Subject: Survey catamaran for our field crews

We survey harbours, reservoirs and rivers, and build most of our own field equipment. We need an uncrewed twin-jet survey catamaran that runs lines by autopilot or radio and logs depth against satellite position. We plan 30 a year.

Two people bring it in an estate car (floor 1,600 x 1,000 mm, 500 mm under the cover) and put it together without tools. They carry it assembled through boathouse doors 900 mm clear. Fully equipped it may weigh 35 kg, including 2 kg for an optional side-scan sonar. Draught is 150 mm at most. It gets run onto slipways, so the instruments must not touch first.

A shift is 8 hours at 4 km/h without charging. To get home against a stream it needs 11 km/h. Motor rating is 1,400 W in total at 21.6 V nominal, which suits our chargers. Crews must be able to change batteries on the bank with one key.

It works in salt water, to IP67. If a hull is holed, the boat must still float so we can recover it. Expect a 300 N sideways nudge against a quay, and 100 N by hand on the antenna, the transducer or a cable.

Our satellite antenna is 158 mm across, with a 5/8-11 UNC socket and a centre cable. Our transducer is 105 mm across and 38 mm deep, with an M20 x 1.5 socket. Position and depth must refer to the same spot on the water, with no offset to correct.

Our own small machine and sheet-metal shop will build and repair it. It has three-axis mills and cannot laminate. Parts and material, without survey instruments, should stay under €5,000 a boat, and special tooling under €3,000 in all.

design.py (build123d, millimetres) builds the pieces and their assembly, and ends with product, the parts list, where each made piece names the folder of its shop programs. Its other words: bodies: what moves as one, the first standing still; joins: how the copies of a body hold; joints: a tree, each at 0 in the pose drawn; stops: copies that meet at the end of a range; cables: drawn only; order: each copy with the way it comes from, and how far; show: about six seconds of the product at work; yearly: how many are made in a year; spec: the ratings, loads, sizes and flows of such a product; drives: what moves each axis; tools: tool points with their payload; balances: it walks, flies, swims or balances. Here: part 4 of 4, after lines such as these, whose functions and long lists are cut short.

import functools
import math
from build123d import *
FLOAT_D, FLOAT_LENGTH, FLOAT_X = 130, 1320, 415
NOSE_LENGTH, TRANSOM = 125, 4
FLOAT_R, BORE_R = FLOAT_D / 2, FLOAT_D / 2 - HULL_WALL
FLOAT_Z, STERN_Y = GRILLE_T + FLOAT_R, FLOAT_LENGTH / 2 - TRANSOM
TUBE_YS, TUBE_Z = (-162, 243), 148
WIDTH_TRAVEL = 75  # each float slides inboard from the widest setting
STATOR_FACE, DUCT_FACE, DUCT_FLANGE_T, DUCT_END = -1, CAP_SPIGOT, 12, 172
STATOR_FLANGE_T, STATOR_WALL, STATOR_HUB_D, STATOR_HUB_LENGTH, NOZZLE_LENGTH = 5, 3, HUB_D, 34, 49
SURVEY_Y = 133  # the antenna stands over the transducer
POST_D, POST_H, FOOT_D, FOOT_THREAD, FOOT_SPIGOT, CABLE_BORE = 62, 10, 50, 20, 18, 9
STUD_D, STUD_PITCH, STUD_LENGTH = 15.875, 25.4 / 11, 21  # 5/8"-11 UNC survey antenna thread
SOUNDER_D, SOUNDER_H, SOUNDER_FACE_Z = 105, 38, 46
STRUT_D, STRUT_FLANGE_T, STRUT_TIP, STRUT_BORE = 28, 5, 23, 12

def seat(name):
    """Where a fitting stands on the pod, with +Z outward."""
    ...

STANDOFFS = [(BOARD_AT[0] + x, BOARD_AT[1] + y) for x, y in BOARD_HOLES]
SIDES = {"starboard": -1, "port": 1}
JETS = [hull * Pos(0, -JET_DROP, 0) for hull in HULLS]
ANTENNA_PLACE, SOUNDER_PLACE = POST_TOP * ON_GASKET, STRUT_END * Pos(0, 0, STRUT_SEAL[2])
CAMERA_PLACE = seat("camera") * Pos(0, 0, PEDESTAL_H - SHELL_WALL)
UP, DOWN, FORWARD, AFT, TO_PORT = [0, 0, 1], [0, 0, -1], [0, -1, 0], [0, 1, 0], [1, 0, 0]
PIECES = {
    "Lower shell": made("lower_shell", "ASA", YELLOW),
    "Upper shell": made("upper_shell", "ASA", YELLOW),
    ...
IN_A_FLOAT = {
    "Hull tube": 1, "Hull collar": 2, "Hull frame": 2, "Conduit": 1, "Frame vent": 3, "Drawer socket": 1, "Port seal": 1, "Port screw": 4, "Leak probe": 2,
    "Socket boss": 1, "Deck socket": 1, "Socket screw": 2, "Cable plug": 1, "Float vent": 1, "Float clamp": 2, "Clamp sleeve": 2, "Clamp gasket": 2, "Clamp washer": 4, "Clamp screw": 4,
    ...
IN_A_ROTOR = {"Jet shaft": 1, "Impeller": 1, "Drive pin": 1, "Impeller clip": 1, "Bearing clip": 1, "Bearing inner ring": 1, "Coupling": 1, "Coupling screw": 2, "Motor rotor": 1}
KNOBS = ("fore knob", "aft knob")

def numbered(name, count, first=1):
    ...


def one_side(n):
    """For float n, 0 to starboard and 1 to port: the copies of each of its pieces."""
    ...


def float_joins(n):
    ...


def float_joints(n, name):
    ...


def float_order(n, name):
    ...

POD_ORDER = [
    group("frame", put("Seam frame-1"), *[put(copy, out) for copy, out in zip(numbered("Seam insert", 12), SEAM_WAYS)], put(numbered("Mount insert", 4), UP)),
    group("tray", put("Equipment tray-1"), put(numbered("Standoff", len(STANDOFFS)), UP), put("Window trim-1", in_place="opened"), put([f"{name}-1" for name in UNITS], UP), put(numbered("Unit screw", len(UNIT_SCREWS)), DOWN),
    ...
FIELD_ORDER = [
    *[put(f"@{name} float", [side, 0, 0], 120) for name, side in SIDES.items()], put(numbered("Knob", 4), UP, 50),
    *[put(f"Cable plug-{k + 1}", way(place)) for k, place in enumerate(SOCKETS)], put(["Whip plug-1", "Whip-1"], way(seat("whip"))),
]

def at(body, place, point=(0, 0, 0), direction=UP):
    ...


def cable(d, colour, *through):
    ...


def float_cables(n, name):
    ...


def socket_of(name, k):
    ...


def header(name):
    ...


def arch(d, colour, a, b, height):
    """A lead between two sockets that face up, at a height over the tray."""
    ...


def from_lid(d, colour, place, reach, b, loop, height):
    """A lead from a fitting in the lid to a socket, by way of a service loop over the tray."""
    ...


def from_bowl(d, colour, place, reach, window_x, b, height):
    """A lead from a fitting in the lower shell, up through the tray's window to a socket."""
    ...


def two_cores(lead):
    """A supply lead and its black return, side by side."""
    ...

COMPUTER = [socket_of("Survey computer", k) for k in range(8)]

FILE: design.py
# Drive rail, 21.6 V 35 A in each float: battery, 40 A fuse, contactor, drawer plug and socket, 60 A speed controller and motor, in paired 4 mm2 silicone wire
#   with keyed XT90 plugs. The contactor pre-charges the controller's capacitors, on which the 1.3 m of lead rings 0.6 V: 25.8 V at most, on a 35 V controller.
#   The motors have no brake or encoder: the controllers sense the windings, and cut back by their own heat and the motor's thermistor.
# Hotel rail, 21.6 V 2 A: each battery through its 5 A fuse and float cable to the power board's diodes, then the main switch and a 3 A fuse. Plus and minus each have
#   a 1 mm2 wire and a 5 A pole of their own from the battery to the deck socket. Ashore, a 25.2 V 4 A charger takes the cable's place there, on the same pair.
#   The controller's signals are opto-isolated, so no hotel, charge or drive current flows in their ground.
# Contactor coils, 21.6 V 0.2 A: from the main switch through the float cables, returning through the board's watchdog transistor.
#   The switch, or half a second without the autopilot's pulses, drops both contactors.
# 12 V 2 A rail from the board: computer, sounder unit and its transducer, wireless LAN radio, mobile modem, lamps and beacon.
# 5 V 1 A rail from the board: autopilot, control receiver, satellite receiver with its antenna. The camera is fed by the computer.
#   The 12 V outlets are two-way headers and the 5 V outlets three-way, so that no 5 V lead fits a 12 V outlet.
# Watch: each pack's own voltage (a divider before its diodes), each controller's temperature output and each float's leak line reach the autopilot by the float cables
#   and the power board. Two probes lie in parallel on that line, in the motor's room and the battery's. It turns for home on the lower pack, a hot jet or a wet bilge.
# Drawer plug and socket: drive plus and minus on the 50 A poles; hotel plus and minus, the coil's two leads and the probe's two on the 5 A poles.
# Throttle pulses: autopilot, power board, float cables, speed controllers. The control receiver overrides the autopilot's track.
CABLES = [
    *[lead for n, name in enumerate(SIDES) for lead in float_cables(n, name)],
    from_bowl(5, "black", seat("starboard socket"), 12, -10, header("starboard float"), 44),
    from_bowl(5, "black", seat("port socket"), 12, 35, header("port float"), 44),
    from_bowl(4, "blue", seat("service"), 14, 0, COMPUTER[5], 62),
    cable(5, "black", at("pod", SOUNDER_PLACE, (0, 0, STRUT_TIP), DOWN), *from_bowl(5, "black", seat("strut"), FOOT_SPIGOT + 4, 68, socket_of("Sounder unit", 1), 56)["through"]),
    *two_cores(arch(2, "red", header("computer"), COMPUTER[6], 72)),
    *two_cores(arch(2, "red", header("sounder"), socket_of("Sounder unit", 2), 64)),
    *two_cores(arch(2, "red", header("wireless"), socket_of("Wireless LAN radio", 1), 58)),
    *two_cores(arch(2, "red", header("modem"), socket_of("Mobile modem", 1), 52)),
    *two_cores(arch(2, "red", header("receiver"), socket_of("Satellite receiver", 2), 48)),
    *two_cores(arch(2, "red", header("control"), socket_of("Control receiver", 3), 40)),
    arch(5, "grey", header("autopilot"), socket_of("Autopilot", 2), 40),
    arch(3, "grey", socket_of("Control receiver", 0), socket_of("Autopilot", 1), 54),
    arch(3, "grey", socket_of("Wireless LAN radio", 2), COMPUTER[0], 56),
    arch(3, "grey", socket_of("Satellite receiver", 1), COMPUTER[1], 64),
    arch(3, "grey", socket_of("Autopilot", 0), COMPUTER[2], 62),
    arch(3, "grey", socket_of("Sounder unit", 0), COMPUTER[7], 58),
    arch(3, "grey", socket_of("Mobile modem", 0), COMPUTER[4], 76),
    *two_cores(from_lid(2, "red", seat("switch"), 28, header("switch"), (22, -3), 48)),
    *two_cores(from_lid(2, "red", seat("green lamp"), 12, header("green lamp"), (-40, -70), 46)),
    *two_cores(from_lid(2, "red", seat("red lamp"), 12, header("red lamp"), (100, -60), 46)),
    *two_cores(from_lid(2, "red", seat("beacon"), 12, header("beacon"), (50, 10), 68)),
    from_lid(2, "black", seat("starboard stub"), 12, socket_of("Control receiver", 1), (20, -50), 62),
    from_lid(2, "black", seat("port stub"), 12, socket_of("Control receiver", 2), (122, -28), 52),
    from_lid(3, "black", seat("whip"), 14, socket_of("Wireless LAN radio", 0), (-120, 96), 58),
    from_lid(3, "black", seat("aerial"), 12, socket_of("Mobile modem", 2), (95, 160), 60),
    cable(3, "black", at("pod", ANTENNA_PLACE, (0, 0, STUD_LENGTH + 1), DOWN), *from_lid(3, "black", seat("antenna"), FOOT_SPIGOT + 2, socket_of("Satellite receiver", 0), (-70, 70), 72)["through"]),
    cable(2.5, "grey", at("pod", CAMERA_PLACE, direction=DOWN), *from_lid(2.5, "grey", seat("camera"), 8, COMPUTER[3], (-25, -90), 72)["through"]),
]

ALL_KNOBS = [f"{name} {knob}" for name in SIDES for knob in KNOBS]

product = {
    "name": "Twin-jet survey catamaran",
    "yearly": 30,
    "pieces": PIECES,
    "bodies": {
        "pod": ["Lower shell-1"],
        **{f"{name} {body}": [copy for piece in pieces for copy in one_side(n)[piece]] for n, name in enumerate(SIDES) for body, pieces in (("float", IN_A_FLOAT), ("rotor", IN_A_ROTOR))},
        **{knob: [f"Knob-{k + 1}"] for k, knob in enumerate(ALL_KNOBS)},
    },
    "joins": [
        ["Seam frame-1", "Lower shell-1", "glue"], ["Lid frame-1", "Upper shell-1", "glue"],  # polyurethane, cured with the two frames screwed together
        *[[copy, "Lower shell-1", "glue"] for copy in [*numbered("Saddle plate", 4), "Belly plate-1"]],  # bedded in polyurethane, which also seals them
        ["Belt-1", "Upper shell-1", "press"],  # held by its own stretch
        ["Foot gasket-1", "Upper shell-1", "glue"], ["Foot gasket-2", "Lower shell-1", "glue"], ["Foot gasket-3", "Antenna post-1", "glue"],  # self-adhesive
        *[[copy, "Seam frame-1", "press"] for copy in numbered("Seam insert", 12) + numbered("Mount insert", 4)],  # melted in
        *[[copy, "Equipment tray-1", "press"] for copy in numbered("Standoff", len(STANDOFFS))],  # self-clinching
        *[[f"{piece}-{k + 1}", f"Cross tube-{k // 2 + 1}", kind] for piece, kind in (("Pod saddle", "clamp"), ("Tube plug", "press")) for k in range(4)],
        *float_joins(0), *float_joins(1),
    ],
    "joints": [joint for n, name in enumerate(SIDES) for joint in float_joints(n, name)],
    # both knobs of a float stop it; the fore one is named
    "stops": [{"joint": f"{name} width", "at": end, "between": [one_side(n)["Knob"][0], "Cross tube-1"]} for n, name in enumerate(SIDES) for end in (-WIDTH_TRAVEL, 0)],
    # 400 rpm/V is 0.024 N m an ampere: 26 A rated, 35 A peak. At 8,000 rpm the pump takes 0.58 N m, and 6.3 litres a second leave at 8.9 m/s:
    # 56 N at rest and 35 N at 13 km/h. At 4 km/h it runs at 2,600 rpm, and the boat draws about 100 W of its 1,080 Wh.
    "drives": [{"joint": f"{name} impeller", "by": [f"Motor stator-{n + 1}", f"Motor rotor-{n + 1}"], "rated": 0.6, "peak": 0.8, "speed": 48000, "brake": False} for n, name in enumerate(SIDES)],
    "tools": [{"on": "Sounder strut-1", "at": [0, SURVEY_Y, SOUNDER_FACE_Z], "payload_kg": 2}],
    "balances": True,  # it swims, kept upright by its two floats alone, with no balancing control; ashore it lies on them 0.1 degrees down by the bow
    "cables": CABLES,
    "order": [*float_order(0, "starboard"), *float_order(1, "port"), *POD_ORDER, *FIELD_ORDER],
    "show": [
        {"move": {knob: 360 for knob in ALL_KNOBS}, "seconds": 0.5},
        {"move": {"starboard width": -WIDTH_TRAVEL, "port width": -WIDTH_TRAVEL}, "seconds": 0.8},
        {"move": {"starboard width": 0, "port width": 0}, "seconds": 0.8},
        {"move": {knob: 0 for knob in ALL_KNOBS}, "seconds": 0.5},
        {"light": True, "seconds": 0.4},
        {"move": {"starboard impeller": 1440, "port impeller": 1440}, "seconds": 1.5, "steady": True},
        {"move": {"starboard impeller": 2520, "port impeller": 1080}, "seconds": 1, "steady": True},
        {"move": {"starboard impeller": 3600, "port impeller": 2160}, "seconds": 1, "steady": True},
    ],
    "spec": {
        "size": [2 * FLOAT_X + FLOAT_D, FLOAT_LENGTH - STATOR_FACE + NOZZLE_LENGTH - TRANSOM, None],
        "grams": 30000,
        "volts": 21.6, "watts": 1400, "ip": 67,
        "loads": [{"on": f"Stator nozzle-{n + 1}", "newtons": 56, "way": FORWARD} for n in range(2)] + [{"joint": f"{name} impeller", "newton_metres": 0.8} for name in SIDES]
        + [{"on": "Hull tube-2", "newtons": 300, "way": [-1, 0, 0], "at": [FLOAT_X + FLOAT_R, sum(TUBE_YS) / 2, FLOAT_Z]}],  # a nudge against a quay
        # bore is the narrowest way, between the grille's bars
        "flows": [{"of": "water", "bar": 0.5, "in": list((jet * Pos(0, -34, 120)).position), "out": list((jet * Pos(0, 0, STATOR_FACE - NOZZLE_LENGTH + 2)).position), "bore": 6} for jet in JETS],
    },
}
